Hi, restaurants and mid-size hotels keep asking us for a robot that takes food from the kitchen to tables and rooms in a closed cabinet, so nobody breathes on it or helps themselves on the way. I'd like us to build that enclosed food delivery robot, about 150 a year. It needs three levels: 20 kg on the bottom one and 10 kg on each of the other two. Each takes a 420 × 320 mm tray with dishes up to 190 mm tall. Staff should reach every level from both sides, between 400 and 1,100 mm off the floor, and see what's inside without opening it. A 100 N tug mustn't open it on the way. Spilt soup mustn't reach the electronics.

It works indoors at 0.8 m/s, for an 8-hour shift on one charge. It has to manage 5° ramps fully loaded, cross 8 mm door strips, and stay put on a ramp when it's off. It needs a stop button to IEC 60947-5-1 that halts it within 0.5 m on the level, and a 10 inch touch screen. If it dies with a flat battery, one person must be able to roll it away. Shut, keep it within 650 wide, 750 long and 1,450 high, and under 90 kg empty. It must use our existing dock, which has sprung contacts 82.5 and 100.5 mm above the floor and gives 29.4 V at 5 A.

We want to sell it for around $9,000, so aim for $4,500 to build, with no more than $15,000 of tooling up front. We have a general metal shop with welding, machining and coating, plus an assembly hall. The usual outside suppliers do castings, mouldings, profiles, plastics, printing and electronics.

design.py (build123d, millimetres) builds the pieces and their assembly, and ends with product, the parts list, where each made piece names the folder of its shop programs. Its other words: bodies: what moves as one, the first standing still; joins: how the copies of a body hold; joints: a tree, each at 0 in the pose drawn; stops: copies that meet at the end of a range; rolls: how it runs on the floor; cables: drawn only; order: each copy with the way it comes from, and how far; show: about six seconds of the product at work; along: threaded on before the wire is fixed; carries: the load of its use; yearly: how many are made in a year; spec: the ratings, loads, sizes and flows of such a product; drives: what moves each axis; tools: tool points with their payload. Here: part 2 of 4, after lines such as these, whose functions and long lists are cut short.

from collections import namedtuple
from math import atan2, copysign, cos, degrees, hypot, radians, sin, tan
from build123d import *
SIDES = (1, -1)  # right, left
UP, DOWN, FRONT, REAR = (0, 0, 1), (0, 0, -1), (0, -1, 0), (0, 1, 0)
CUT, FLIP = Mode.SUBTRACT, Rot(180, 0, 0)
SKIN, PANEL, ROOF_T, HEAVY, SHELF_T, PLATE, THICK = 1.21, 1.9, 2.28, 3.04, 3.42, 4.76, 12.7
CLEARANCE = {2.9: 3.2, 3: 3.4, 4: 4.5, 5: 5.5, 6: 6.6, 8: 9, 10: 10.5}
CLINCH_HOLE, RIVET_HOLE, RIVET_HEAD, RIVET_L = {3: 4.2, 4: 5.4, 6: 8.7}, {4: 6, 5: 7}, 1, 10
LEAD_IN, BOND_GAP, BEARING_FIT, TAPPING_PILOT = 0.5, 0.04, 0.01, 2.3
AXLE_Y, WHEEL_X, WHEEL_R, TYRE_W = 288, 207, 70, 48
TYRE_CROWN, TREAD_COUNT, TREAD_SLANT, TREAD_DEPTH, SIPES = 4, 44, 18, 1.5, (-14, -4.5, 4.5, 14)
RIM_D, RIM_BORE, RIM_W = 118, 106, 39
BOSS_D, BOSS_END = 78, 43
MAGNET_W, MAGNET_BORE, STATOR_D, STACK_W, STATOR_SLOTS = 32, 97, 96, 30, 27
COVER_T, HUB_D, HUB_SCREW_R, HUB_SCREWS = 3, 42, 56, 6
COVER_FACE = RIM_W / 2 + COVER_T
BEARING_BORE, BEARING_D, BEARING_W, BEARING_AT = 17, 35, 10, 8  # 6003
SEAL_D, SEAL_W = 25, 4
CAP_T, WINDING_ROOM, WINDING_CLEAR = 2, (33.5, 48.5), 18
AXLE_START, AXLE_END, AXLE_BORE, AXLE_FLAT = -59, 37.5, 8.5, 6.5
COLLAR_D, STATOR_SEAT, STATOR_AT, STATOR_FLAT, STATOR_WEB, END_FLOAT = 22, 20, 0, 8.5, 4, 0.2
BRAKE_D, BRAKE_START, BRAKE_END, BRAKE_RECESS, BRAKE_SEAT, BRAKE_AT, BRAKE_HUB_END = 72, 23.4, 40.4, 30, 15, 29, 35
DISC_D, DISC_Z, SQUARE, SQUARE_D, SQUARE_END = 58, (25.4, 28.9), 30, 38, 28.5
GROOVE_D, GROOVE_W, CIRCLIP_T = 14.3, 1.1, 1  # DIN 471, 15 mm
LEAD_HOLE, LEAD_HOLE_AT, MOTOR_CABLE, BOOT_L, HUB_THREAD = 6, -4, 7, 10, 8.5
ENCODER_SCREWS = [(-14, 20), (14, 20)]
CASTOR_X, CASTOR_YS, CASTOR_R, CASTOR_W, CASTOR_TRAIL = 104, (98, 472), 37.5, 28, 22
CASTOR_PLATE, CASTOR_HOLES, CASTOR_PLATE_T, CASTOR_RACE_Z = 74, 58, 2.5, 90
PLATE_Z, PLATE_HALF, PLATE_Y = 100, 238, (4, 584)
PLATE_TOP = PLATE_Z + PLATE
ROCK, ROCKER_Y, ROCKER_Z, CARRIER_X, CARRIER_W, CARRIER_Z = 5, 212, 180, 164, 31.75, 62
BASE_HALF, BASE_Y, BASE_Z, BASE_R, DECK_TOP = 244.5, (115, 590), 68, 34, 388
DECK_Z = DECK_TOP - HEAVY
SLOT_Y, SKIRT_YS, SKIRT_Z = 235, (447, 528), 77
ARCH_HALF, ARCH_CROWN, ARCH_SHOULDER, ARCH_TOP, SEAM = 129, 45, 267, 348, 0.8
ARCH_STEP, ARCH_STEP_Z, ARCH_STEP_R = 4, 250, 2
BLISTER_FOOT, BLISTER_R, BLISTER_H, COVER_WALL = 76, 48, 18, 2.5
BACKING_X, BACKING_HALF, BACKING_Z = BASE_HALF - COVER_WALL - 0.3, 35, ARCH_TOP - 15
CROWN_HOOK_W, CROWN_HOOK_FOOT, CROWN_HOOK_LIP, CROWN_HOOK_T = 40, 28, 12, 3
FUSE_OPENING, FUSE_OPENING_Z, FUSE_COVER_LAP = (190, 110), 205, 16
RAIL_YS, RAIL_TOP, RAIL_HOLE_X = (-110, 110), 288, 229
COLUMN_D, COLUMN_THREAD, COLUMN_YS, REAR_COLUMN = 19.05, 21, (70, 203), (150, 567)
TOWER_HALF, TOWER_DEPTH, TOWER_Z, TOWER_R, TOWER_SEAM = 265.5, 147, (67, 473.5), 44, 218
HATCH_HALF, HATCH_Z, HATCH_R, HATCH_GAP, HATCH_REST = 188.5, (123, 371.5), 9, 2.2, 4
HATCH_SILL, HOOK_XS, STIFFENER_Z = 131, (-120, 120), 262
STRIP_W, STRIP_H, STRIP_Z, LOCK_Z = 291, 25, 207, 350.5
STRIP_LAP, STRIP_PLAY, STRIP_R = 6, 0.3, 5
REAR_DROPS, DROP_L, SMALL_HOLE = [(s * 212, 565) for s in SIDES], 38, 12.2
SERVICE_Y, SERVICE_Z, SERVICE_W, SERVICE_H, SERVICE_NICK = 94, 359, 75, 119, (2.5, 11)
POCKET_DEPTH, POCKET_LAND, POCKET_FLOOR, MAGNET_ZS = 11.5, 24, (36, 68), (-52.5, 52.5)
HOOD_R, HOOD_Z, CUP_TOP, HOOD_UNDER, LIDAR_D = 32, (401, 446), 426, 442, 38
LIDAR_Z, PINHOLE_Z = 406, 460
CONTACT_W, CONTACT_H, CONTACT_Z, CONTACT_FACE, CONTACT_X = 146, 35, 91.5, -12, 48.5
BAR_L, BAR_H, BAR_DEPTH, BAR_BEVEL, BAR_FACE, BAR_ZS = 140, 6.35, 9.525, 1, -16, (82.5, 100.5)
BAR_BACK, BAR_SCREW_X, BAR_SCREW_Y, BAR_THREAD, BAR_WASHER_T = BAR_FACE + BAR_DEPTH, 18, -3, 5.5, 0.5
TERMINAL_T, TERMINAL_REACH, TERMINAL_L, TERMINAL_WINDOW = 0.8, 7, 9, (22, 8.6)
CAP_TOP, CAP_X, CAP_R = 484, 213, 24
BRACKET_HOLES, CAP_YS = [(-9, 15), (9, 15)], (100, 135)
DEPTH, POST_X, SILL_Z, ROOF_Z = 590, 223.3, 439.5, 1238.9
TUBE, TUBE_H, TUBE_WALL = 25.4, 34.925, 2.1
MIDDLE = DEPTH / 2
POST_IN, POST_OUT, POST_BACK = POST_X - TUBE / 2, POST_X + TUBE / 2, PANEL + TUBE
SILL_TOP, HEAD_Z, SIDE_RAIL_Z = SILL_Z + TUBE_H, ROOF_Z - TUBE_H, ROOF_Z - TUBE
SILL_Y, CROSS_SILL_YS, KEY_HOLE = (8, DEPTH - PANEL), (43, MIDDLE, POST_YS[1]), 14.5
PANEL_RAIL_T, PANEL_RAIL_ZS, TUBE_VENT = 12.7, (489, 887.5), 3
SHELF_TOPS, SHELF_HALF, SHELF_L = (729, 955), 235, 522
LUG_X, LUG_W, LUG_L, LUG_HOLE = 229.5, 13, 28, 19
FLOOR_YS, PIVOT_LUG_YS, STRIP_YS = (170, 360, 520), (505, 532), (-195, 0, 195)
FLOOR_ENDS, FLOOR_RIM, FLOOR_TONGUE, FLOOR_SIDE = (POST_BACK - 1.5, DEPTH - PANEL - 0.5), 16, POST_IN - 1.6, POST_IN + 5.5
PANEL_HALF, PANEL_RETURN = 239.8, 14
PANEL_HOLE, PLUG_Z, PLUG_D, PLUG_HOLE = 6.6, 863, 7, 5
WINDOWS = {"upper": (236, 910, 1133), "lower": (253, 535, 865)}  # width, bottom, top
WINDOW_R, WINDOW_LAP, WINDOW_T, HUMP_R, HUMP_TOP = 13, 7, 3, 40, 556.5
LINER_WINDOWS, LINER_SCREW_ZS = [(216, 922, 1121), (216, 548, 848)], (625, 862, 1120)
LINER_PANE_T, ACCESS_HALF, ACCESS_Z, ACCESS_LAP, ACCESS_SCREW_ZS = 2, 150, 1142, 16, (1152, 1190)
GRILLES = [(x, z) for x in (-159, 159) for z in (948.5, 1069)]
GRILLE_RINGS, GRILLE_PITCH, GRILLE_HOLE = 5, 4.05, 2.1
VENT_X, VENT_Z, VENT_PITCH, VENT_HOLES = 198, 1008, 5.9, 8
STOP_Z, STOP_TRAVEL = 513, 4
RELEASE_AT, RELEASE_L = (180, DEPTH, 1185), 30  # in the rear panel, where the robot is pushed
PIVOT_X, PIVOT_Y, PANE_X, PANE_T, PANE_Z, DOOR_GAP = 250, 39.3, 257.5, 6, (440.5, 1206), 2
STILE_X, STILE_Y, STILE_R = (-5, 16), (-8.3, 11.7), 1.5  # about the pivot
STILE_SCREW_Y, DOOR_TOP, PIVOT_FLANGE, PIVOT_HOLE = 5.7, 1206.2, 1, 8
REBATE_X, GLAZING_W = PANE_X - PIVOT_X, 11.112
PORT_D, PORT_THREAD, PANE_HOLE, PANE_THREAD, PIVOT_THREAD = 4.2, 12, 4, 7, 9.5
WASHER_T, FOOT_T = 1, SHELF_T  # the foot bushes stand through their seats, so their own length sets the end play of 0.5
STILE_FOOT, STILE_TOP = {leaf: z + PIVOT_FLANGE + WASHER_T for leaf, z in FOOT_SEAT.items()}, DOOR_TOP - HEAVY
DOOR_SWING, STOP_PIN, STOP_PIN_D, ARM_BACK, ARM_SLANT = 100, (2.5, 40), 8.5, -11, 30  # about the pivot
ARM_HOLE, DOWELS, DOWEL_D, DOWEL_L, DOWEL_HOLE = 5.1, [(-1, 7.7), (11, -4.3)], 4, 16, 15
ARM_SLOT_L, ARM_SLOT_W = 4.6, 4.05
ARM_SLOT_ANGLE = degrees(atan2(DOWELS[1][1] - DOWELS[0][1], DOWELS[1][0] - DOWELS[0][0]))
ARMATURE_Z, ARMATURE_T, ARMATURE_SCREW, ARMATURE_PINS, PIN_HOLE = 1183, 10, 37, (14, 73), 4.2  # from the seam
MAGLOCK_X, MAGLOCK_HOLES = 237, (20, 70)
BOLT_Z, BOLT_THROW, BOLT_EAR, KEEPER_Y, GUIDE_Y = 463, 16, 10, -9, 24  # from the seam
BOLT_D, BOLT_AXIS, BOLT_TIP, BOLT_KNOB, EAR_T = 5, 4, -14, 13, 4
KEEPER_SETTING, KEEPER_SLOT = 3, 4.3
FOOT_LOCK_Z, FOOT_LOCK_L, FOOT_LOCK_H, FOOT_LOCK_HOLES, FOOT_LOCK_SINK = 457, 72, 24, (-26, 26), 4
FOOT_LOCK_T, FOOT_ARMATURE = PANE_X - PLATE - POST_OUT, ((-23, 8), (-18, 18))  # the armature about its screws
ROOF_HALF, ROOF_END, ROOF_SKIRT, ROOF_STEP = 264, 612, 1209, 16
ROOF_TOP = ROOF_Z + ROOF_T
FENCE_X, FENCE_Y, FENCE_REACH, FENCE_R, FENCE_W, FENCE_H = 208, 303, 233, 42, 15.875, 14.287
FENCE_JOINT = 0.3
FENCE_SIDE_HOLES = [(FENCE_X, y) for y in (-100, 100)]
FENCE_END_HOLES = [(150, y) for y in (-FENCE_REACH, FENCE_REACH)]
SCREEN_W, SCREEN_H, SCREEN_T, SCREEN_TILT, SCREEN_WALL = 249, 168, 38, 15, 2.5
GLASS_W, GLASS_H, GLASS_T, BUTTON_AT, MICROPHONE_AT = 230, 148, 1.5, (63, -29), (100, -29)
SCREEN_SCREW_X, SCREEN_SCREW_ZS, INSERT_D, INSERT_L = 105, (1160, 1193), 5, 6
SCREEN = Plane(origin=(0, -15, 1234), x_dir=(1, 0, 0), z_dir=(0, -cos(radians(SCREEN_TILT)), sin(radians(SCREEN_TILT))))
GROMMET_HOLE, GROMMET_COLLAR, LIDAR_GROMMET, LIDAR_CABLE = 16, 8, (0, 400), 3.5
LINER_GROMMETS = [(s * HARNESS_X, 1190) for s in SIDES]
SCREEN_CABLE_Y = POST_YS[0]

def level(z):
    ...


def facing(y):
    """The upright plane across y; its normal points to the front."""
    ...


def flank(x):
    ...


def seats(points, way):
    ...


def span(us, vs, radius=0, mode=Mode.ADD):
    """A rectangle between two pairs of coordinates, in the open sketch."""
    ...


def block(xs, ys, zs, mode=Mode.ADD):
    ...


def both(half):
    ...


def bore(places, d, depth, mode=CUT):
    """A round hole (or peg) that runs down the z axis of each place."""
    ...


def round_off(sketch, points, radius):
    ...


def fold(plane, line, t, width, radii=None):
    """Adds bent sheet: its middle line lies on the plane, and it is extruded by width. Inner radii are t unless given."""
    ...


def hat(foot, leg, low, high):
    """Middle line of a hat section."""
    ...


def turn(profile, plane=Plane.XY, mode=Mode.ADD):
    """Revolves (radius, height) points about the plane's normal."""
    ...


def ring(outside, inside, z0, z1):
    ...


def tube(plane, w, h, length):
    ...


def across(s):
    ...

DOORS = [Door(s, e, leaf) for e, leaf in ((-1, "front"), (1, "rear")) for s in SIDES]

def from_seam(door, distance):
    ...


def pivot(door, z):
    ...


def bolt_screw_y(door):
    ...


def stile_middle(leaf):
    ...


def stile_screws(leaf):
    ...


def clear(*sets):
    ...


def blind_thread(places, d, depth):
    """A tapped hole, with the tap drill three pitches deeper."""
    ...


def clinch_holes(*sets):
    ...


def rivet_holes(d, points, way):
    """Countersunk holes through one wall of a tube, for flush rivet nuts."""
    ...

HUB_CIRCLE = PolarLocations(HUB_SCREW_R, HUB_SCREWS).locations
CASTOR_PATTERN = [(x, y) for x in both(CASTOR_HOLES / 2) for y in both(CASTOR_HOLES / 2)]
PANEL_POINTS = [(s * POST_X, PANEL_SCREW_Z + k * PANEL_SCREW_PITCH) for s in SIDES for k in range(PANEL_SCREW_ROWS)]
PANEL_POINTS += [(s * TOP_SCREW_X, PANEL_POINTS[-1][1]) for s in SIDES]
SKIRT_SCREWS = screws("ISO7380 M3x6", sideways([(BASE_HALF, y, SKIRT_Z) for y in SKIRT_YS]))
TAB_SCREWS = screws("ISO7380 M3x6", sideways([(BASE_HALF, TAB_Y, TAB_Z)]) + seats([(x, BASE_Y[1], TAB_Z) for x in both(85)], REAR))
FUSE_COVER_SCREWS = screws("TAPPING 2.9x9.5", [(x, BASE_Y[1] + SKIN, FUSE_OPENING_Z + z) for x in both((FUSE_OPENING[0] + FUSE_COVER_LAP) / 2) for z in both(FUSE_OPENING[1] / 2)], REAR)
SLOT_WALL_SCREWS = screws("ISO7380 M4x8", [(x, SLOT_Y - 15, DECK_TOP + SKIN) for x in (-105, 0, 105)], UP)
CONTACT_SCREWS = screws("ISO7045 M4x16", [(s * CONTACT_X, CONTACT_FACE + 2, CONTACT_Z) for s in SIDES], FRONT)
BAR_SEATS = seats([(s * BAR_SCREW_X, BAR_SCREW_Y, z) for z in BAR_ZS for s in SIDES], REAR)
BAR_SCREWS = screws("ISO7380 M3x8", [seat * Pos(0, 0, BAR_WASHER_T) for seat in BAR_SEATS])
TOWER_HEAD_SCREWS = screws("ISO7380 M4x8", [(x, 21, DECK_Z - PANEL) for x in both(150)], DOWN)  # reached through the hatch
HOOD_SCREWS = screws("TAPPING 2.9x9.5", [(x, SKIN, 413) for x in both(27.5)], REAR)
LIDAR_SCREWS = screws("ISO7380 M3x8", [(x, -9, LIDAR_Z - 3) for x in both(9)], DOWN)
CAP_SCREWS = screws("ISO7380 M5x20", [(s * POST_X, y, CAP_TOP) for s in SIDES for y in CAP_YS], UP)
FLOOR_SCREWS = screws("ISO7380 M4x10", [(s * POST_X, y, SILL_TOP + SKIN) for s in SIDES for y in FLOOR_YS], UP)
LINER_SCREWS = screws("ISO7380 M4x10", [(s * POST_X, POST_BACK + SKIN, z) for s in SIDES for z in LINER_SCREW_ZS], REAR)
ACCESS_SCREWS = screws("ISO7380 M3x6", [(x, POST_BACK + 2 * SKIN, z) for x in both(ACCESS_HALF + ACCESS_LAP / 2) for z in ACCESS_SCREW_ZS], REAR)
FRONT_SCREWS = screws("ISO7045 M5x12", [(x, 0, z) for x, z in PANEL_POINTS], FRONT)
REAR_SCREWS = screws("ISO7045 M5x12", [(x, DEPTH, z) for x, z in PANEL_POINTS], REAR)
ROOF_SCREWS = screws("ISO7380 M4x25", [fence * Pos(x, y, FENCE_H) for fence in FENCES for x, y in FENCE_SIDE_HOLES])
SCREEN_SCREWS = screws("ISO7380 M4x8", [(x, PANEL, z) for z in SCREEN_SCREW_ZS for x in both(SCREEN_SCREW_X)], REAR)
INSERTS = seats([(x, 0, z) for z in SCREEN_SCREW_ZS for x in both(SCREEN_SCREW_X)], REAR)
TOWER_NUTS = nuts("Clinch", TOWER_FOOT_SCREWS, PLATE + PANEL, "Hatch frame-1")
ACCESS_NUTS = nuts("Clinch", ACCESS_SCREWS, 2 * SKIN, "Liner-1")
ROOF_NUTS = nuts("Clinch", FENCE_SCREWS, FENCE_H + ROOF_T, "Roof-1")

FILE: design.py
# ---------------------------------------------------------------- hub motor: z runs outward along the axle, y up

# Radius and place of each step, from the carrier outward; the stator is bonded on its flat, and a circlip keeps the brake on its flat
# The bearings' inner rings stand still under the load, so their seats are g6 and they slide on by hand
SEAT_D, STATOR_END = BEARING_BORE - BEARING_FIT, BEARING_AT - END_FLOAT
AXLE_STEPS = [(SEAT_D / 2, AXLE_START, -BEARING_AT), (COLLAR_D / 2, -BEARING_AT, STATOR_AT), ((STATOR_SEAT - BOND_GAP) / 2, STATOR_AT, STATOR_END),
              (SEAT_D / 2, STATOR_END, BRAKE_AT), ((BRAKE_SEAT - BOND_GAP) / 2, BRAKE_AT, AXLE_END)]
AXLE_FLATS = [(AXLE_FLAT, AXLE_START, CARRIER_X + CARRIER_W / 2 - WHEEL_X), (STATOR_FLAT, STATOR_AT, STATOR_END), (AXLE_FLAT, BRAKE_AT, AXLE_END)]


def make_axle():
    with BuildPart() as axle:
        turn([(0, AXLE_START), *[(r, z) for r, z0, z1 in AXLE_STEPS for z in (z0, z1)], (0, AXLE_END)])
        ends = [(r, z0 if k == 0 else z1) for k, (r, z0, z1) in enumerate(AXLE_STEPS) if k != 1]
        chamfer([e for e in axle.edges().filter_by(GeomType.CIRCLE) if any(hypot(e.radius - r, e.arc_center.Z - z) < 0.01 for r, z in ends)], LEAD_IN)
        turn(ring(BEARING_BORE, GROOVE_D, BRAKE_HUB_END, BRAKE_HUB_END + GROOVE_W), mode=CUT)
        for height, z0, z1 in AXLE_FLATS:
            block(both(COLLAR_D), (height, COLLAR_D), (z0, z1), CUT)
        bore([Pos(0, 0, AXLE_END)], AXLE_BORE, AXLE_END - AXLE_START)
        bore(seats([(0, COLLAR_D / 2, LEAD_HOLE_AT)], (0, 1, 0)), LEAD_HOLE, COLLAR_D)
    return axle.part


def make_wheel_rim():
    end = RIM_W / 2
    with BuildPart() as rim:
        turn(ring(RIM_D, RIM_BORE, -end, end))
        chamfer(rim.edges().filter_by(GeomType.CIRCLE), LEAD_IN)
        blind_thread([face * p * Pos(0, 0, end) for face in (Pos(), FLIP) for p in HUB_CIRCLE], 3, HUB_THREAD)
    return rim.part


SPIGOT_R, SPIGOT_Z = RIM_BORE / 2 - 0.05, MAGNET_W / 2 + 0.1  # the two spigots also hold the magnet ring between them
COVER_OUTSIDE = [(HUB_D / 2 - LEAD_IN, BEARING_AT), (HUB_D / 2, BEARING_AT + LEAD_IN), (HUB_D / 2, SPIGOT_Z), (SPIGOT_R - LEAD_IN, SPIGOT_Z),
                 (SPIGOT_R, SPIGOT_Z + LEAD_IN), (SPIGOT_R, RIM_W / 2), (RIM_D / 2, RIM_W / 2), (RIM_D / 2, COVER_FACE)]
HOUSING_R = BEARING_D / 2 - BEARING_FIT  # N7: the outer ring turns under the load; the bearings are sealed, with C3 play
COVER_INSIDE = [(HOUSING_R + LEAD_IN, BEARING_AT), (HOUSING_R, BEARING_AT + LEAD_IN), (HOUSING_R, BEARING_AT + BEARING_W),
                (SEAL_D / 2, BEARING_AT + BEARING_W), (SEAL_D / 2, COVER_FACE)]


def hub_cover():
    turn(COVER_OUTSIDE + COVER_INSIDE[::-1])
    turn(ring(2 * WINDING_ROOM[1], 2 * WINDING_ROOM[0], SPIGOT_Z, WINDING_CLEAR), mode=CUT)
    bore([p * Pos(0, 0, COVER_FACE) for p in HUB_CIRCLE], CLEARANCE[3], COVER_T)


def make_hub_cover():
    with BuildPart() as cover:
        hub_cover()
    return cover.part


SQUARE_OUTSIDE = [(SQUARE_D / 2 - LEAD_IN, SQUARE_END), (SQUARE_D / 2, SQUARE_END - LEAD_IN), (SQUARE_D / 2, COVER_FACE)]


def make_outer_hub_cover():
    """The brake's disc floats on its square."""
    with BuildPart() as square:
        turn([(SEAL_D / 2, SQUARE_END), *SQUARE_OUTSIDE, (SEAL_D / 2, COVER_FACE)])
        block(both(SQUARE / 2), both(SQUARE / 2), (COVER_FACE, SQUARE_END), Mode.INTERSECT)
    with BuildPart() as cover:
        hub_cover()
        add(square.part)
    return cover.part


CAP_Z = COVER_FACE
CAP_OUTSIDE = [(BOSS_D / 2 - 1, BOSS_END), (BOSS_D / 2, BOSS_END - 1), (BOSS_D / 2, CAP_Z + CAP_T), (RIM_D / 2, CAP_Z + CAP_T), (RIM_D / 2, CAP_Z)]
CAP_INSIDE = [(BOSS_D / 2 - CAP_T + LEAD_IN, CAP_Z), (BOSS_D / 2 - CAP_T, CAP_Z + LEAD_IN), (BOSS_D / 2 - CAP_T, BOSS_END - CAP_T)]


def make_brake_cap():
    with BuildPart() as cap:
        turn([(0, BOSS_END), *CAP_OUTSIDE, *CAP_INSIDE, (0, BOSS_END - CAP_T)])
        bore([p * Pos(0, 0, CAP_Z + CAP_T) for p in HUB_CIRCLE], CLEARANCE[3], CAP_T)
    return cap.part


def make_tyre():
    half, shoulder, bead = TYRE_W / 2, WHEEL_R - TYRE_CROWN, RIM_D / 2 + 0.05
    with BuildPart() as groove:
        with BuildSketch(Plane.XZ):
            with BuildLine():
                floor = ThreePointArc((shoulder - 2.7, -half - 3), (WHEEL_R - TREAD_DEPTH, 0), (shoulder - 2.7, half + 3))
                Polyline(floor @ 0, (WHEEL_R + 2, -half - 3), (WHEEL_R + 2, half + 3), floor @ 1)
            make_face()
        extrude(amount=0.45, both=True)
        for z in SIPES:
            block((WHEEL_R - TYRE_CROWN * (z / half) ** 2 - 0.8, WHEEL_R + 1), (0, 2.4), (z - 0.6, z + 0.6))
    with BuildPart() as tyre:
        with BuildSketch(Plane.XZ) as section:
            with BuildLine():
                Polyline((shoulder, -half), (bead, -half), (bead, half), (shoulder, half))
                ThreePointArc((shoulder, half), (WHEEL_R, 0), (shoulder, -half))
            make_face()
            fillet(section.vertices().group_by(Axis.X)[-1], 4)
        revolve(axis=Axis.Z)
        with PolarLocations(0, TREAD_COUNT, 180 / TREAD_COUNT):
            add(Rot(TREAD_SLANT, 0, 0) * groove.part, mode=CUT)
    return tyre.part


def d_bore(d, flat, z0, z1):
    with BuildSketch(level(z0)) as hole:
        Circle(d / 2)
        span(both(d), (flat, d), mode=CUT)
    extrude(hole.sketch, amount=z1 - z0, mode=CUT)


def make_stator():
    iron, half, winding = STATOR_D / 2, STACK_W / 2, STACK_W / 2 + 2.3
    with BuildPart() as stator:
        turn([(0, STATOR_AT), (33, STATOR_AT), (33, -half), (35, -half), (36, -winding), (45, -winding), (46, -half), (iron, -half), (iron, half),
              (46, half), (45, winding), (36, winding), (35, half), (33, half), (33, STATOR_WEB), (14.5, STATOR_WEB), (14.5, STATOR_END - 0.5), (0, STATOR_END - 0.5)])
        with PolarLocations(43, STATOR_SLOTS):
            Box(12, 1.6, RIM_W, mode=CUT)
        d_bore(STATOR_SEAT, STATOR_FLAT, STATOR_AT, BEARING_AT)
        bore([Pos(x, y, STATOR_WEB) for x, y in ENCODER_SCREWS], 3, STATOR_WEB - STATOR_AT)
    return stator.part


def make_encoder_head():
    with BuildPart() as head:
        block(both(18), (16, 26), (STATOR_AT - 2.5, STATOR_AT))
        block(both(6), (21.5, 26), (-7.7, STATOR_AT))
        bore([Pos(x, y, STATOR_AT) for x, y in ENCODER_SCREWS], CLEARANCE[3], 2.5)
    return head.part


def make_brake_body():
    """Coil, springs and armature, and on three spacers the counter plate that they press the disc against; its maker sets the gap."""
    with BuildPart() as body:
        bore([Pos(0, 0, BRAKE_END)], BRAKE_D, BRAKE_END - BRAKE_AT, Mode.ADD)
        bore([Pos(0, 0, BRAKE_END)], BRAKE_RECESS, BRAKE_END - BRAKE_HUB_END)
        d_bore(BRAKE_SEAT, AXLE_FLAT, BRAKE_AT, BRAKE_HUB_END)
        turn(ring(BRAKE_D, SQUARE_D + 4, BRAKE_START, DISC_Z[0] - 0.1))
        bore([p * Pos(0, 0, BRAKE_AT) for p in PolarLocations((BRAKE_D + DISC_D) / 4, 3)], 5, BRAKE_AT - BRAKE_START, Mode.ADD)
    return body.part


def make_brake_disc():
    with BuildSketch() as hole:
        Circle(SQUARE_D / 2 + 0.2)
        Rectangle(SQUARE + 0.1, SQUARE + 0.1, mode=Mode.INTERSECT)
    with BuildPart() as disc:
        with BuildSketch(level(DISC_Z[0])):
            Circle(DISC_D / 2)
            add(hole.sketch, mode=CUT)
        extrude(amount=DISC_Z[1] - DISC_Z[0])
    return disc.part


def make_circlip():
    with BuildPart() as clip:
        with BuildSketch():
            with Locations((0, -0.4)):
                Circle(GROOVE_D / 2 + 1.8)
            span(both(4.5), (4, GROOVE_D / 2 + 3.4), 1.5)
            Circle(GROOVE_D / 2, mode=CUT)
            span(both(0.75), (0, GROOVE_D), mode=CUT)
            with Locations(*[(x, GROOVE_D / 2 + 1.6) for x in both(2.6)]):
                Circle(0.85, mode=CUT)
        extrude(amount=CIRCLIP_T)
    return clip.part

# ---------------------------------------------------------------- castor: origin on the floor under the swivel

def make_castor_plate():
    with BuildPart() as plate:
        with BuildSketch(level(PLATE_Z)):
            RectangleRounded(CASTOR_PLATE, CASTOR_PLATE, 7)
            with Locations(*CASTOR_PATTERN):
                Circle(CLEARANCE[6] / 2, mode=CUT)
        extrude(amount=-CASTOR_PLATE_T)
        top = PLATE_Z - CASTOR_PLATE_T
        turn([(0, top), (22, top), (22, CASTOR_RACE_Z), (5, CASTOR_RACE_Z), (5, 83.9), (9, 83.9), (9, 81), (0, 81)])
    return plate.part


def make_castor_fork():
    cheek, t, axle = CASTOR_W / 2 + 2.5, 2.5, (CASTOR_TRAIL, CASTOR_R)
    with BuildPart() as fork:
        with BuildSketch(flank(-cheek - t)) as side:
            Polygon((-18, CASTOR_RACE_Z), (-18, 78), (axle[0] - 9, axle[1] - 10), (axle[0] + 9, axle[1] - 10), (axle[0] + 9, 70), (18, CASTOR_RACE_Z), align=None)
            fillet(side.vertices().group_by(Axis.Y)[0], 6)
        extrude(amount=2 * (cheek + t))
        block(both(cheek), both(60), (0, 84), CUT)
        turn(ring(46, 10, 84, CASTOR_RACE_Z))
        bore([Pos(0, 0, CASTOR_RACE_Z)], 10.1, 10)
        bore(seats([(cheek, *axle)], across(1)), 8, 2 * cheek, Mode.ADD)
        for s in SIDES:  # spacers, and the axle's head and nut
            bore(seats([(s * cheek, *axle)], across(s)), 12, 2.4, Mode.ADD)
            with BuildSketch(flank(s * (cheek + t))):
                with Locations(axle):
                    RegularPolygon(5, 6, major_radius=False)
            extrude(amount=s * 4)
    return fork.part


def make_castor_wheel():
    with BuildPart() as wheel:
        Cylinder(CASTOR_R, CASTOR_W, rotation=(0, 90, 0))
        fillet(wheel.edges().filter_by(GeomType.CIRCLE), 7)
        Cylinder(4.04, CASTOR_W, rotation=(0, 90, 0), mode=CUT)
    return wheel.part


# ---------------------------------------------------------------- covers of the base

def arch(gap, bottom):
    """The wheel cover's outline about the axle's plumb line, less a gap."""
    half, step = ARCH_HALF - gap, ARCH_STEP_Z - gap
    right = [(half, bottom), (half, step), (half - ARCH_STEP, step), (half - ARCH_STEP, ARCH_SHOULDER - gap / 2), (ARCH_CROWN - gap / 2, ARCH_TOP - gap)]
    return right + [(-y, z) for y, z in right[::-1]]


def make_rear_cover():
    """With the wheel covers and side covers off and its screws out, its flanks spring apart past the hubs, and it draws off rearward."""
    x, y = BASE_HALF - SKIN / 2, BASE_Y[1] - SKIN / 2
    with BuildPart() as cover:
        fold(level(BASE_Z), [(-x, BASE_Y[0]), (-x, y), (x, y), (x, BASE_Y[0])], SKIN, DECK_TOP - BASE_Z, [BASE_R - SKIN] * 2)
        with BuildSketch(flank(0)):
            with Locations((AXLE_Y, 0)):
                Polygon(*arch(0, 0), align=None)
        extrude(amount=TOWER_HALF, both=True, mode=CUT)
        with BuildSketch(facing(BASE_Y[1])):  # way to the power board's fuses
            with Locations((0, FUSE_OPENING_Z)):
                RectangleRounded(*FUSE_OPENING, 8)
        extrude(amount=SKIN, mode=CUT)
        bore(FUSE_COVER_SCREWS.places, TAPPING_PILOT, 2 * SKIN)
        clear(SKIRT_SCREWS, TAB_SCREWS)
    return cover.part


def make_fuse_cover():
    with BuildPart() as cover:
        with BuildSketch(facing(BASE_Y[1])):
            with Locations((0, FUSE_OPENING_Z)):
                RectangleRounded(*[size + 2 * FUSE_COVER_LAP for size in FUSE_OPENING], 8)
        extrude(amount=-SKIN)
        clear(FUSE_COVER_SCREWS)
    return cover.part


def blister(wall):
    """Half section of the wheel cover's outer face, or of the face that lies wall beneath it."""
    slope, reach = (BLISTER_FOOT - 7, BLISTER_R + 4), 400
    shift = wall * 0.42  # keeps the thickness on the slope
    corners = [(slope[0] - shift, -wall), (slope[1] - shift, BLISTER_H - wall)]
    with BuildSketch() as section:
        Polygon((0, -10), (reach, -10), (reach, -wall), *corners, (0, BLISTER_H - wall), align=None)
        round_off(section, corners[:1], 16 + wall)
        round_off(section, corners[1:], 10 - wall)
    return Plane.XZ * section.sketch


def make_wheel_cover():
    """Drawn as it lies on the forming tool: z outward from the base's flank, origin on the axle."""
    with BuildPart() as cover:
        revolve(blister(0), Axis.Z)
        revolve(blister(COVER_WALL), Axis.Z, mode=CUT)
        with BuildSketch(level(-10)) as outline:
            corners = [(y, z - WHEEL_R) for y, z in arch(SEAM, BASE_Z)]
            Polygon(*corners, align=None)
            round_off(outline, [corners[2], corners[-3]], ARCH_STEP_R)
        extrude(amount=40, mode=Mode.INTERSECT)
    return cover.part


def make_crown_hook():
    """Solvent welded to the wheel cover; as the cover is pushed up to its place, the lip slides behind the deck's tab."""
    face, lip, root, tip = BASE_HALF - COVER_WALL, BACKING_X - HEAVY - 0.3, BACKING_Z - 2, BACKING_Z + CROWN_HOOK_LIP
    back, foot = lip - CROWN_HOOK_T, root - CROWN_HOOK_FOOT
    with BuildPart() as hook:
        with BuildSketch(facing(0)) as section:
            Polygon((back, foot), (face, foot), (face, root), (lip, root), (lip, tip - 3), (lip - CROWN_HOOK_T / 2, tip), (back, tip), align=None)
            round_off(section, [(lip, root)], 1)
        extrude(amount=CROWN_HOOK_W / 2, both=True)
    return hook.part


def make_cover_rail():
    x, z = BASE_HALF - COVER_WALL - SKIN / 2, PLATE_Z - SKIN / 2
    with BuildPart() as rail:
        fold(facing(8), [(RAIL_HOLE_X - 7, z), (x, z), (x, RAIL_TOP)], SKIN, 16)
        bore([Pos(RAIL_HOLE_X, 0, PLATE_Z)], CLEARANCE[4], SKIN)
    return rail.part


def make_slot_wall():
    x, y, z = BASE_HALF - SKIN / 2, SLOT_Y - SKIN / 2, DECK_TOP + SKIN / 2
    with BuildPart() as wall:
        fold(level(DECK_TOP), [(-x, BASE_Y[0]), (-x, y), (x, y), (x, BASE_Y[0])], SKIN, SILL_Z - 0.3 - DECK_TOP)
        block(both(192), (y - SKIN, y + SKIN), (DECK_TOP, DECK_TOP + 4), CUT)  # bend relief
        fold(flank(-190), [(SLOT_Y - 24, z), (y, z), (y, DECK_TOP + 12)], SKIN, 380)
        clear(SLOT_WALL_SCREWS)
    return wall.part


def make_tower_front():
    with BuildPart() as front:
        with BuildSketch(facing(0)):
            span(both(TOWER_SEAM), TOWER_Z)
            span(both(HATCH_HALF), HATCH_Z, HATCH_R, CUT)
            span(both(HATCH_REST / 2), (HATCH_Z[0], HATCH_Z[0] + HATCH_GAP - 0.3))  # keeps the hatch's gap
            span(both(CONTACT_W / 2 + 1), (0, CONTACT_Z + CONTACT_H / 2 + 0.8), mode=CUT)
            span(both(LIDAR_D / 2 + 4.8), (HOOD_Z[0] + 0.7, HOOD_Z[1] - 0.7), mode=CUT)
            with Locations((0, PINHOLE_Z)):
                Circle(2, mode=CUT)
        extrude(amount=-SKIN)
        clear(HOOD_SCREWS)
    return front.part


def make_right_tower_corner():
    x, y, back = TOWER_HALF - SKIN / 2, SKIN / 2, TOWER_DEPTH - SKIN / 2
    with BuildPart() as corner:
        fold(level(TOWER_Z[0]), [(TOWER_SEAM, y), (x, y), (x, back), (BASE_HALF + 2.2, back)], SKIN, TOWER_Z[1] - TOWER_Z[0], [TOWER_R - SKIN, SKIN])
        with BuildSketch(flank(TOWER_HALF)):
            with Locations((SERVICE_Y, SERVICE_Z)):
                RectangleRounded(SERVICE_W, SERVICE_H, 5)
        extrude(amount=-SKIN, mode=CUT)
    return corner.part


def make_left_tower_corner():
    with BuildPart() as corner:
        add(mirror(make_right_tower_corner(), Plane.YZ, mode=Mode.PRIVATE))
    return corner.part


def make_hatch_frame():
    y, low, high = SKIN + PANEL / 2, PLATE_TOP + PANEL / 2, DECK_Z - PANEL / 2
    with BuildPart() as frame:
        fold(flank(-205), [(30, low), (y, low), (y, high), (30, high)], PANEL, 410)
        with BuildSketch(facing(0)):
            span(both(HATCH_HALF - 7.5), (HATCH_SILL, HATCH_Z[1] - 5), 5)
        extrude(amount=-5, mode=CUT)
        clinch_holes(TOWER_NUTS)
        clear(TOWER_HEAD_SCREWS)
    return frame.part


def lock_section(play):
    """The cam lock's body: 19 across with flats 16 apart."""
    Circle(9.5 + play)
    Rectangle(16 + 2 * play, 30, mode=Mode.INTERSECT)


def make_hatch():
    with BuildPart() as hatch:
        with BuildSketch(facing(0)):
            span(both(HATCH_HALF - HATCH_GAP), (HATCH_Z[0] + HATCH_GAP, HATCH_Z[1] - HATCH_GAP), HATCH_R - HATCH_GAP)
            with Locations((0, STRIP_Z)):
                RectangleRounded(STRIP_W, STRIP_H, STRIP_R, mode=CUT)
        extrude(amount=-SKIN)
        with BuildSketch(facing(0)):
            with Locations((0, LOCK_Z)):
                lock_section(0.1)
        extrude(amount=-SKIN, mode=CUT)
    return hatch.part


def make_hatch_hook():
    """Origin on the hatch's back, at the height of the frame's sill."""
    with BuildPart() as hook:
        fold(level(0), [(-16, SKIN / 2), (0, SKIN / 2), (0, 14)], SKIN, 30)
        with BuildSketch(flank(-SKIN / 2)):
            Polygon((PANEL + 1.1, 0), (14, 0), (14, -7), (PANEL + 2.6, -7), align=None)
        extrude(amount=SKIN)
    return hook.part


def make_hatch_stiffener():
    with BuildPart() as stiffener:
        fold(flank(-175), hat(26, 12, SKIN / 2, 15 - SKIN / 2), SKIN, 350)
    return stiffener.part


STRIP_STEPS = [(STRIP_LAP, SKIN - WINDOW_T), (-STRIP_PLAY, SKIN)]  # how far flange and face reach past the hatch's opening, and their heights from its back


def make_sensor_window():
    """Dark acrylic that passes the depth camera's infrared; it is flush with the hatch, and its flange is bonded behind it."""
    with BuildPart() as pane:
        for reach, height in STRIP_STEPS:
            with BuildSketch():
                RectangleRounded(STRIP_W + 2 * reach, STRIP_H + 2 * reach, STRIP_R + reach)
            extrude(amount=height)
    return pane.part


def make_service_pocket():
    """Origin on the tower's inner face, z outward."""
    with BuildPart() as pocket:
        fold(flank(-POCKET_LAND / 2), hat(74, 38, -SKIN / 2, SKIN / 2 - POCKET_DEPTH), SKIN, POCKET_LAND)
        with BuildSketch(level(-POCKET_DEPTH)):
            RectangleRounded(*POCKET_FLOOR, 4)
        extrude(amount=SKIN)
        bore([Pos()], 22.3, POCKET_DEPTH)
        bore([Pos(0, z, 0) for z in MAGNET_ZS], 6.1, SKIN)
    return pocket.part


def make_service_cover():
    """Two magnets hold it on the pocket's narrow lands; pressed with 12 N at its front or rear edge, it rocks out at the other."""
    with BuildPart() as cover:
        with BuildSketch():
            RectangleRounded(SERVICE_W - 2 * SEAM, SERVICE_H - 2 * SEAM, 5 - SEAM)
            with Locations((SEAM - SERVICE_W / 2, 0)):  # nail nick in its front edge
                RectangleRounded(2 * SERVICE_NICK[0], SERVICE_NICK[1], 2, mode=CUT)
        extrude(amount=SKIN)
    return cover.part


def make_lidar_hood():
    room = LIDAR_D / 2 + 1.5
    with BuildPart() as hood:
        for z0, z1 in ((HOOD_Z[0], CUP_TOP), (HOOD_UNDER, HOOD_Z[1])):
            with BuildSketch(level(z0)):
                Circle(HOOD_R)
                span(both(HOOD_R), (0, HOOD_R), mode=CUT)
            extrude(amount=z1 - z0)
        block(both(room + 3), (0, 22), (HOOD_Z[0] + 1, HOOD_Z[1] - 1))  # cradle inside the tower
        with BuildSketch(level(LIDAR_Z)):
            Circle(room)
            span(both(room), (0, 30))
        extrude(amount=HOOD_UNDER - LIDAR_Z, mode=CUT)
        bore(HOOD_SCREWS.places, TAPPING_PILOT, 10.5)
        clear(LIDAR_SCREWS)
        bore([p * FLIP for p in LIDAR_SCREWS.places], 6.4, 3)
    return hood.part


def make_contact_block():
    with BuildPart() as holder:
        with BuildSketch(facing(SKIN)):
            with Locations((0, CONTACT_Z)):
                RectangleRounded(CONTACT_W, CONTACT_H, 1.5)
        extrude(amount=SKIN - CONTACT_FACE)
        for z in BAR_ZS:
            block(both(CONTACT_W), (BAR_FACE, BAR_BACK), (z - BAR_H / 2 - 0.2, z + BAR_H / 2 + 0.2), CUT)
        with BuildSketch(facing(SKIN)):  # the terminals lie on the bars' backs in these windows
            with Locations(*[(0, z) for z in BAR_ZS]):
                RectangleRounded(*TERMINAL_WINDOW, 2)
        extrude(amount=SKIN - BAR_BACK, mode=CUT)
        clear(CONTACT_SCREWS, BAR_SCREWS)
        bore([p * FLIP for p in CONTACT_SCREWS.places + BAR_SEATS], 8.6, 5)
    return holder.part


def make_contact_bar():
    """Origin in the middle of its back."""
    with BuildPart() as bar:
        block(both(BAR_L / 2), (-BAR_DEPTH, 0), both(BAR_H / 2))
        chamfer(bar.edges().filter_by(Axis.X).group_by(Axis.Y)[0], BAR_BEVEL)
        blind_thread(seats([(k * BAR_SCREW_X, 0, 0) for k in (-1, 0, 1)], REAR), 3, BAR_THREAD)
    return bar.part


def make_contact_bracket():
    y, z = SKIN + PANEL / 2, PLATE_Z - PANEL / 2
    with BuildPart() as bracket:
        fold(flank(-17), [(y, CONTACT_Z - 14), (y, z), (24, z)], PANEL, 34)
        bore([Pos(x, y, PLATE_Z) for x, y in BRACKET_HOLES], CLEARANCE[4], PANEL)
        bore(seats([(0, SKIN, CONTACT_Z)], FRONT), CLINCH_HOLE[4], PANEL)
    return bracket.part


def make_right_corner_cap():
    front, lip = -1, SILL_TOP + 5
    with BuildPart() as cap:
        for z, radius in ((SILL_TOP, TOWER_R - 6), (lip, CAP_R)):
            with BuildSketch(level(z)) as outline:
                span((CAP_X, TOWER_HALF), (front, TOWER_DEPTH))
                round_off(outline, [(TOWER_HALF, front)], radius)
        loft(ruled=True)
        extrude(outline.sketch, amount=CAP_TOP - lip)
        block((0, POST_OUT + 0.4), (PANEL - 0.4, POST_BACK + 0.4), (SILL_TOP, CAP_TOP), CUT)
        block((0, FLOOR_SIDE + 0.5), (POST_BACK, TOWER_DEPTH), (SILL_TOP, CAP_TOP), CUT)  # lets the floor rest on the sill
        bore([Pos(PIVOT_X, PIVOT_Y, CAP_TOP)], PIVOT_HOLE, CAP_TOP - SILL_TOP)
        bore([Pos(PIVOT_X, PIVOT_Y, CAP_TOP - FOOT_T)], 11.5, CAP_TOP - SILL_TOP)
        clear(CAP_SCREWS)
    return cap.part


def make_left_corner_cap():
    with BuildPart() as cap:
        add(mirror(make_right_corner_cap(), Plane.YZ, mode=Mode.PRIVATE))
    return cap.part


# ---------------------------------------------------------------- cabinet frame: its screw holes are drilled in one jig, after welding

def make_sill():
    """Origin under the tube, on the front face of the robot."""
    with BuildPart() as sill:
        tube(Plane(origin=(0, SILL_Y[1], TUBE_H / 2), x_dir=(1, 0, 0), z_dir=FRONT), TUBE, TUBE_H, SILL_Y[1] - SILL_Y[0])
        for d, z in ((KEY_HOLE, TUBE_H), (CLEARANCE[8], TUBE_WALL)):
            bore([Pos(0, y, z) for y in COLUMN_YS], d, TUBE_WALL)
        for d, ys, z, way in ((5, CAP_YS, TUBE_H, UP), (4, FLOOR_YS, TUBE_H, UP), (5, PIVOT_LUG_YS, 0, DOWN)):
            rivet_holes(d, [(0, y, z) for y in ys], way)
        for s in SIDES:  # for the foot lock; either wall may be the outer one
            rivet_holes(4, [(s * TUBE / 2, MIDDLE + y, FOOT_LOCK_Z - SILL_Z) for y in FOOT_LOCK_HOLES], across(s))
    return sill.part


def cross_tube(depth, height):
    """Welded shut at both ends, so it has a vent underneath."""
    with BuildPart() as member:
        tube(flank(-POST_IN), depth, height, 2 * POST_IN)
        bore([Pos(0, 0, -height / 2) * FLIP], TUBE_VENT, TUBE_WALL)
    return member.part


def make_cross_sill():
    return cross_tube(TUBE, TUBE_H)


def make_panel_rail():  # backs up the front panel under the stop button and between the windows
    return cross_tube(PANEL_RAIL_T, TUBE)


def post(inner_holes):
    with BuildPart() as upright:
        tube(level(0), TUBE, TUBE, HEAD_Z - SILL_TOP)
        rivet_holes(5, [(0, -TUBE / 2, z - SILL_TOP) for x, z in PANEL_POINTS if x == POST_X and z < HEAD_Z], FRONT)
        rivet_holes(4, [(0, TUBE / 2, z - SILL_TOP) for z in inner_holes], REAR)
    return upright.part


def make_front_post():
    return post(LINER_SCREW_ZS)


def make_rear_post():
    return post(())


def make_rear_head_rail():
    with BuildPart() as rail:
        tube(flank(-POST_OUT), TUBE, TUBE_H, 2 * POST_OUT)
        rivet_holes(5, [(x, -TUBE / 2, z - HEAD_Z - TUBE_H / 2) for x, z in PANEL_POINTS if z > HEAD_Z], FRONT)
    return rail.part


def make_front_head_rail():
    with BuildPart() as rail:
        add(make_rear_head_rail())
        bore([Pos(0, 0, TUBE_H / 2)], GROMMET_HOLE, TUBE_H)
    return rail.part


def make_side_head_rail():
    with BuildPart() as rail:
        tube(facing(MIDDLE - POST_BACK), TUBE, TUBE, DEPTH - 2 * POST_BACK)
        rivet_holes(4, [(0, FENCE_Y - MIDDLE + y, TUBE / 2) for _, y in FENCE_SIDE_HOLES], UP)
        rivet_holes(5, [(0, y, -TUBE / 2) for y in STRIP_YS], DOWN)
    return rail.part


def make_shelf_lug():
    with BuildPart() as lug:
        with BuildSketch() as outline:
            span(both(LUG_W / 2), (0, LUG_L))
            fillet(outline.vertices().group_by(Axis.Y)[-1], 3)
            with Locations((0, LUG_HOLE)):
                Circle(2, mode=CUT)
        extrude(amount=PLATE)
    return lug.part


# ---------------------------------------------------------------- cabinet panels

def panel_section(face, inward):
    x, y = PANEL_HALF - PANEL / 2, face + inward * PANEL / 2
    return [(-x, face + inward * PANEL_RETURN), (-x, y), (x, y), (x, face + inward * PANEL_RETURN)]


def make_front_panel():
    with BuildPart() as panel:
        fold(level(CAP_TOP + 0.3), panel_section(0, 1), PANEL, ROOF_Z - CAP_TOP - 0.3)
        block(both(CAP_X - 0.3), (0, PANEL), (SILL_TOP, CAP_TOP + 1))
        with BuildSketch(facing(0)) as openings:
            for width, bottom, top in WINDOWS.values():
                span(both(width / 2), (bottom, top), WINDOW_R)
            with Locations((0, HUMP_TOP - HUMP_R)):
                Circle(HUMP_R, mode=CUT)
            fillet([v for v in openings.vertices() if abs(v.X) < HUMP_R and v.Y < HUMP_TOP - 1], 20)
            with Locations((0, STOP_Z)):
                Circle(8.1)  # IEC 60947-5-1, 16 mm
            with Locations(*GRILLES):
                Circle(GRILLE_HOLE / 2)
                for k in range(1, GRILLE_RINGS + 1):
                    with PolarLocations(k * GRILLE_PITCH, 4 * k):
                        Circle(GRILLE_HOLE / 2)
            with Locations(*[(s * VENT_X, VENT_Z) for s in SIDES]), GridLocations(1, VENT_PITCH, 1, VENT_HOLES):
                Circle(GRILLE_HOLE / 2)
            with Locations(*[(x, PLUG_Z) for x in both(POST_X)]):
                Circle(PLUG_HOLE / 2)
        extrude(amount=-PANEL, mode=CUT)
        bore(FRONT_SCREWS.places, PANEL_HOLE, PANEL)
        clear(SCREEN_SCREWS)
    return panel.part


def window(which):
    width, bottom, top = WINDOWS[which]
    with BuildPart() as pane:
        with BuildSketch():
            RectangleRounded(width + 2 * WINDOW_LAP, top - bottom + 2 * WINDOW_LAP, WINDOW_R)
        extrude(amount=WINDOW_T)
    return pane.part


def make_upper_window():
    return window("upper")


def make_lower_window():
    return window("lower")


def make_liner():
    with BuildPart() as liner:
        with BuildSketch(facing(POST_BACK)):
            span(both(POST_OUT), (SILL_TOP + 3, HEAD_Z - 1))  # its foot hangs inside the floor's rim
            span(both(ACCESS_HALF), (ACCESS_Z, ROOF_Z), 8, CUT)  # way to the screen's screws and plugs
            for width, bottom, top in LINER_WINDOWS:
                span(both(width / 2), (bottom, top), 2, CUT)
            for s in SIDES:  # room for the corner caps, the shelf lugs and their welds
                span((s * (CAP_X - 6), s * TOWER_HALF), (SILL_Z, CAP_TOP + 1), mode=CUT)
                for z in SHELF_TOPS:
                    span((s * (LUG_X - 14), s * TOWER_HALF), (z - 17, z + 3), 3, CUT)
            with Locations(*LINER_GROMMETS):
                Circle(GROMMET_HOLE / 2, mode=CUT)
        extrude(amount=-SKIN)
        clear(LINER_SCREWS)
        clinch_holes(ACCESS_NUTS)
    return liner.part


def make_liner_pane():
    """Shuts the liner's windows on the food's side. Drawn flat: y as the robot's z."""
    (width, _, top), (_, bottom, _) = LINER_WINDOWS
    with BuildPart() as pane:
        with BuildSketch():
            span(both(width / 2 + WINDOW_LAP), (bottom - WINDOW_LAP, top + WINDOW_LAP), 4)
        extrude(amount=LINER_PANE_T)
    return pane.part


def make_liner_cover():
    with BuildPart() as cover:
        with BuildSketch(facing(POST_BACK + SKIN)):
            span(both(ACCESS_HALF + ACCESS_LAP), (ACCESS_Z - ACCESS_LAP / 2, HEAD_Z - 1), 4)
        extrude(amount=-SKIN)
        clear(ACCESS_SCREWS)
    return cover.part


def make_rear_panel():
    with BuildPart() as panel:
        fold(level(SILL_Z), panel_section(DEPTH, -1), PANEL, ROOF_Z - SILL_Z)
        bore(REAR_SCREWS.places, PANEL_HOLE, PANEL)
        bore(seats([RELEASE_AT], REAR), SMALL_HOLE, PANEL)
    return panel.part


def make_floor():
    """A tray with rims at both ends and along the corner caps; what is spilt runs off over its side skirts, outside the base.

    Its joints to caps, posts and rear panel have a bead of food-grade silicone, which is not drawn
    """
    edge, z, skirted = PIVOT_X + 1, SILL_TOP + SKIN / 2, (TOWER_DEPTH + 4, DEPTH - PIVOT_Y - 16)
    side, sides, rim = FLOOR_SIDE - SKIN / 2, (POST_BACK + 4, TOWER_DEPTH - 3), SILL_TOP + FLOOR_RIM
    front, rear = FLOOR_ENDS[0] + SKIN / 2, FLOOR_ENDS[1] - SKIN / 2
    with BuildPart() as floor:
        fold(flank(-FLOOR_TONGUE), [(front, rim), (front, z), (rear, z), (rear, rim)], SKIN, 2 * FLOOR_TONGUE)
        fold(facing(sides[1]), [(-side, CAP_TOP), (-side, z), (side, z), (side, CAP_TOP)], SKIN, sides[1] - sides[0])
        fold(facing(skirted[1]), [(-edge, SILL_Z + 4), (-edge, z), (edge, z), (edge, SILL_Z + 4)], SKIN, skirted[1] - skirted[0])
        block(both(POST_OUT), (TOWER_DEPTH + 0.5, DEPTH - POST_BACK - 0.5), (SILL_TOP, SILL_TOP + SKIN))
        block(both(PANE_X), [MIDDLE + y for y in both(FOOT_LOCK_L / 2 + 2)], (SILL_Z, FOOT_LOCK_Z + FOOT_LOCK_H / 2 + 0.5), CUT)  # for the foot locks
        clear(FLOOR_SCREWS)
    return floor.part


def make_shelf():
    with BuildPart() as shelf:
        with BuildSketch():
            RectangleRounded(2 * SHELF_HALF + 2, SHELF_L, 4)
            with GridLocations(2 * LUG_X, DEPTH - 2 * (POST_BACK + LUG_HOLE), 2, 2):
                Circle(2.5, mode=CUT)
        extrude(amount=SHELF_T)
    return shelf.part


def make_roof():
    x, z = ROOF_HALF - ROOF_T / 2, ROOF_Z + ROOF_T / 2
    with BuildPart() as roof:
        fold(facing(ROOF_END), [(-x, ROOF_SKIRT), (-x, z), (x, z), (x, ROOF_SKIRT)], ROOF_T, ROOF_END - ROOF_STEP, [7.7, 7.7])
        fillet(roof.edges().filter_by(Axis.X).group_by(Axis.Z)[0], 8)
        with BuildSketch(level(ROOF_Z)):
            Polygon((-PANEL_HALF - 11, ROOF_STEP), (-PANEL_HALF - 7, 0), (PANEL_HALF + 7, 0), (PANEL_HALF + 11, ROOF_STEP), align=None)
        extrude(amount=ROOF_T)
        bore([Pos(0, SCREEN_CABLE_Y, ROOF_TOP)], GROMMET_HOLE, ROOF_T)
        clear(ROOF_SCREWS)
        clinch_holes(ROOF_NUTS)
    return roof.part


def make_roof_rim():
    with BuildPart() as rim:
        line = [(FENCE_JOINT, -FENCE_REACH), (FENCE_X, -FENCE_REACH), (FENCE_X, FENCE_REACH), (FENCE_JOINT, FENCE_REACH)]
        fold(level(0), line, FENCE_W, FENCE_H, [FENCE_R - FENCE_W / 2] * 2)
        bore([Pos(x, y, FENCE_H) for x, y in FENCE_SIDE_HOLES + FENCE_END_HOLES], CLEARANCE[4], FENCE_H)
    return rim.part


BUTTON = SCREEN.location * Plane(origin=(SCREEN_W / 2, *BUTTON_AT), z_dir=across(1)).location

def make_screen_housing():
    with BuildPart() as room:
        with BuildSketch(SCREEN.offset(-3.5)):
            RectangleRounded(SCREEN_W - 2 * SCREEN_WALL, SCREEN_H - 2 * SCREEN_WALL, 9 - SCREEN_WALL)
        extrude(amount=3.5 + SCREEN_WALL - SCREEN_T)
        block(both(SCREEN_W), (-SCREEN_WALL, DEPTH), (0, ROOF_TOP + SCREEN_WALL), CUT)
    with BuildPart() as housing:
        with BuildSketch(SCREEN):
            RectangleRounded(SCREEN_W, SCREEN_H, 9)
        extrude(amount=-SCREEN_T)
        fillet(housing.faces().sort_by(Axis(SCREEN.origin, SCREEN.z_dir))[-1].edges(), 1.5)
        block(both(SCREEN_W), (0, DEPTH), (0, ROOF_TOP), CUT)  # it straddles the roof's edge
        add(room.part, mode=CUT)
        for border, depth in ((-0.3, GLASS_T), (3, 4)):
            with BuildSketch(SCREEN):
                RectangleRounded(GLASS_W - 2 * border, GLASS_H - 2 * border, 2)
            extrude(amount=-depth, mode=CUT)
        bore([BUTTON], 8.1, SCREEN_WALL + 1)
        bore([SCREEN.location * place for place in seats([(MICROPHONE_AT[0], -SCREEN_H / 2, MICROPHONE_AT[1])], (0, -1, 0))], 2.5, SCREEN_WALL + 1)
        bore([Pos(0, SCREEN_CABLE_Y, ROOF_TOP + SCREEN_WALL)], GROMMET_HOLE + 3.5, SCREEN_WALL)
        bore(INSERTS, 11, INSERT_L + SCREEN_WALL, Mode.ADD)  # it is screwed on from inside the cabinet
        bore(INSERTS, INSERT_D + 0.2, INSERT_L)
        bore(INSERTS, CLEARANCE[4], INSERT_L + SCREEN_WALL)
    return housing.part


# ---------------------------------------------------------------- doors, drawn for the right side

def stile_section():
    """The extrusion, about its screw port on the pivot; the glazing bar clamps the pane in its rebate."""
    with BuildSketch() as section:
        span(STILE_X, STILE_Y, STILE_R)
        span((REBATE_X, 20), (-0.3, 20), mode=CUT)
        Circle(PORT_D / 2, mode=CUT)
    return section.sketch


def stile(leaf):
    half = (STILE_TOP - STILE_FOOT[leaf]) / 2
    with BuildPart() as bar:
        extrude(stile_section(), amount=half, both=True)
        bore([Pos(0, 0, half), FLIP * Pos(0, 0, half)], 5, PORT_THREAD)
        bore([place for at in DOWELS for place in (Pos(*at, half), Pos(*at, -half) * FLIP)], DOWEL_D, DOWEL_HOLE)  # either end may be the top
        blind_thread(seats([(REBATE_X, STILE_SCREW_Y, z) for z in stile_screws(leaf)], across(1)), 3, PANE_THREAD)
    return bar.part


def glazing_bar(leaf):
    holes = seats([(STILE_X[1], STILE_SCREW_Y, z) for z in stile_screws(leaf)], across(1))
    with BuildPart() as bar:
        block((REBATE_X + PANE_T, STILE_X[1]), [STILE_SCREW_Y + y for y in both(GLAZING_W / 2)], both((STILE_TOP - STILE_FOOT[leaf]) / 2))
        bore(holes, CLEARANCE[3], PANE_T)
        if leaf == "front":
            for place in holes:
                turn([(0, 0), (3.4, 0), (0, -3.4)], Plane(place), CUT)
    return bar.part


def make_front_stile():
    return stile("front")


def make_rear_stile():
    return stile("rear")


def make_front_glazing_bar():
    return glazing_bar("front")


def make_rear_glazing_bar():
    return glazing_bar("rear")


def make_stop_arm():
    """On two dowels in the stile's top; with the door open its slanted edge meets a screw head under the head strip, 40 from the pivot."""
    met = Vector(STOP_PIN).rotate(Axis.Z, DOOR_SWING) + Vector(0, -STOP_PIN_D / 2).rotate(Axis.Z, ARM_SLANT)
    slope, end = tan(radians(ARM_SLANT)), round(met.X) - 1
    tip, root = (end, met.Y + (end - met.X) * slope), (met.X + (STILE_Y[1] - met.Y) / slope, STILE_Y[1])
    with BuildPart() as arm:
        with BuildSketch() as outline:
            Polygon((tip[0], ARM_BACK), (STILE_X[0], ARM_BACK), (0, STILE_Y[0]), (STILE_X[1], STILE_Y[0]), (STILE_X[1], -0.5), (REBATE_X - 0.5, -0.5),
                    (REBATE_X - 0.5, STILE_Y[1]), root, tip, align=None)
            fillet(outline.vertices(), 1)
            Circle(ARM_HOLE / 2, mode=CUT)
            with Locations(DOWELS[0]):
                Circle(DOWEL_D / 2, mode=CUT)
            with Locations(DOWELS[1]):
                SlotOverall(ARM_SLOT_L, ARM_SLOT_W, ARM_SLOT_ANGLE, mode=CUT)
        extrude(amount=HEAVY / 2, both=True)
    return arm.part


def pane(door):
    """Drawn flat: x as the robot's y, y as its z."""
    hinge, bolt = pivot(door, 0)[1], bolt_screw_y(door)
    with BuildPart() as leaf:
        with BuildSketch():
            span((hinge, from_seam(door, DOOR_GAP / 2)), PANE_Z, 1)
            if door.leaf == "front":  # steps over the tower
                span((0, TOWER_DEPTH + 2.5), (0, STILE_FOOT["front"] + 1), 2, CUT)
            with Locations(*[(bolt, BOLT_Z + z) for z in both(BOLT_EAR)]):  # the keeper is set to the bolt's height
                SlotCenterToCenter(KEEPER_SETTING, KEEPER_SLOT, 90, mode=CUT) if door.leaf == "front" else Circle(CLEARANCE[3] / 2, mode=CUT)
            for d, points in ((PANE_HOLE, [(hinge - door.end * STILE_SCREW_Y, stile_middle(door.leaf) + z) for z in stile_screws(door.leaf)]),
                              (PIN_HOLE, [(from_seam(door, y), ARMATURE_Z) for y in ARMATURE_PINS]),
                              (CLEARANCE[5], [(from_seam(door, ARMATURE_SCREW), ARMATURE_Z)])):
                with Locations(*points):
                    Circle(d / 2, mode=CUT)
        extrude(amount=PANE_T)
    return leaf.part


def make_front_pane():
    return pane(DOORS[0])


def make_rear_pane():
    return pane(DOORS[2])


def make_head_strip():
    """Origin under the middle of the side head rail."""
    reach = MIDDLE - PIVOT_Y
    with BuildPart() as strip:
        with BuildSketch():
            span((-12, PIVOT_X + 10.4 - FENCE_X), both(reach - 14), 3)
            span((20, PIVOT_X + 10.4 - FENCE_X), both(reach + 9.5), 3)
            for d, points in ((PIVOT_HOLE, [(PIVOT_X - FENCE_X, y) for y in both(reach)]), (CLEARANCE[5], [(0, y) for y in STRIP_YS]),
                              (CLEARANCE[4], [(MAGLOCK_X - FENCE_X, e * y) for e in SIDES for y in MAGLOCK_HOLES]),
                              (5, [(PIVOT_X + STOP_PIN[0] - FENCE_X, y) for y in both(reach - STOP_PIN[1])])):
                with Locations(*points):
                    Circle(d / 2, mode=CUT)
        extrude(amount=PLATE)
    return strip.part


def make_pivot_lug():
    """Origin on the pivot, in the middle of the plate."""
    with BuildPart() as lug:
        with BuildSketch():
            holes = [(POST_X - PIVOT_X, y + PIVOT_Y - DEPTH) for y in PIVOT_LUG_YS]
            span((POST_IN + 2 - PIVOT_X, 10), (holes[0][1] - 10, 10), 5)
            Circle(PIVOT_HOLE / 2, mode=CUT)
            with Locations(*holes):
                Circle(CLEARANCE[5] / 2, mode=CUT)
        extrude(amount=FOOT_T / 2, both=True)
    return lug.part


def make_maglock():
    """Origin in the middle of its mounting face."""
    with BuildPart() as lock:
        block(both(PANE_X - ARMATURE_T - MAGLOCK_X), both(43), (-41, 0))
        bore([Pos(0, y, 0) for y in both((MAGLOCK_HOLES[1] - MAGLOCK_HOLES[0]) / 2)], 4, 8)
    return lock.part


def make_armature():
    """Origin on the pane's inner face, at the seam."""
    with BuildPart() as plate:
        block((-ARMATURE_T, 0), (-ARMATURE_PINS[1] - 7, 7 - ARMATURE_PINS[0]), both(14))
        bore(seats([(PANE_T - 0.5, -y, 0) for y in ARMATURE_PINS], across(1)), 4, PANE_T, Mode.ADD)
        bore(seats([(0, -ARMATURE_SCREW, 0)], across(1)), 5, 8)
    return plate.part


def make_foot_lock():
    """One for both leaves of a side. Origin in the middle of its back, z outward."""
    with BuildPart() as lock:
        block(both(FOOT_LOCK_L / 2), both(FOOT_LOCK_H / 2), (0, FOOT_LOCK_T))
        for d, depth in ((CLEARANCE[4], FOOT_LOCK_T), (8.5, FOOT_LOCK_SINK)):
            bore([Pos(y, 0, FOOT_LOCK_T) for y in FOOT_LOCK_HOLES], d, depth)
    return lock.part


FOOT_ARMATURE_HOLES = [(0, z, PLATE) for z in both(BOLT_EAR)]


def foot_armature_outline():
    with BuildSketch() as outline:
        span(*FOOT_ARMATURE, 3)
    return outline.sketch


def make_foot_armature():
    """The slide bolt's screws hold it. Origin on the pane's inner face, between them; z inward."""
    with BuildPart() as plate:
        extrude(foot_armature_outline(), amount=PLATE)
        for place in seats(FOOT_ARMATURE_HOLES, UP):
            bore([place], CLEARANCE[3], PLATE)
            turn([(0, 0), (3.4, 0), (0, -3.4)], Plane(place), CUT)
    return plate.part


def bolt_case(y0, y1, ear):
    """Barrel and ears of the slide bolt; origin on the pane's outer face, at the seam."""
    block((0, 2 * BOLT_AXIS), (y0, y1), both(5))
    with BuildSketch(flank(0)) as ears:
        with Locations((ear, 0)):
            SlotCenterToCenter(2 * BOLT_EAR, 7, 90)
    extrude(ears.sketch, amount=EAR_T)
    bore(seats([(EAR_T, ear, z) for z in both(BOLT_EAR)], across(1)), 3, EAR_T)
    bore(seats([(BOLT_AXIS, y1, 0)], REAR), BOLT_D + 0.2, y1 - y0)


def make_bolt_keeper():
    with BuildPart() as keeper:
        bolt_case(-16, -1.5, KEEPER_Y)
    return keeper.part


def make_bolt_guide():
    with BuildPart() as guide:
        bolt_case(1.5, 50, GUIDE_Y)
        with BuildSketch(flank(BOLT_AXIS)):
            with Locations((BOLT_KNOB + BOLT_THROW / 2, 0)):
                SlotCenterToCenter(BOLT_THROW, 3.1)
        extrude(amount=BOLT_AXIS, mode=CUT)
    return guide.part


def make_bolt():
    with BuildPart() as bolt:
        bore(seats([(BOLT_AXIS, BOLT_TIP, 0)], FRONT), BOLT_D, 46, Mode.ADD)
        turn([(0, 0), (1.5, 0), (1.5, 4.5), (3.5, 5), (3.5, 7.5), (0, 7.5)], Plane(origin=(BOLT_AXIS, BOLT_KNOB, 0), z_dir=across(1)))
    return bolt.part
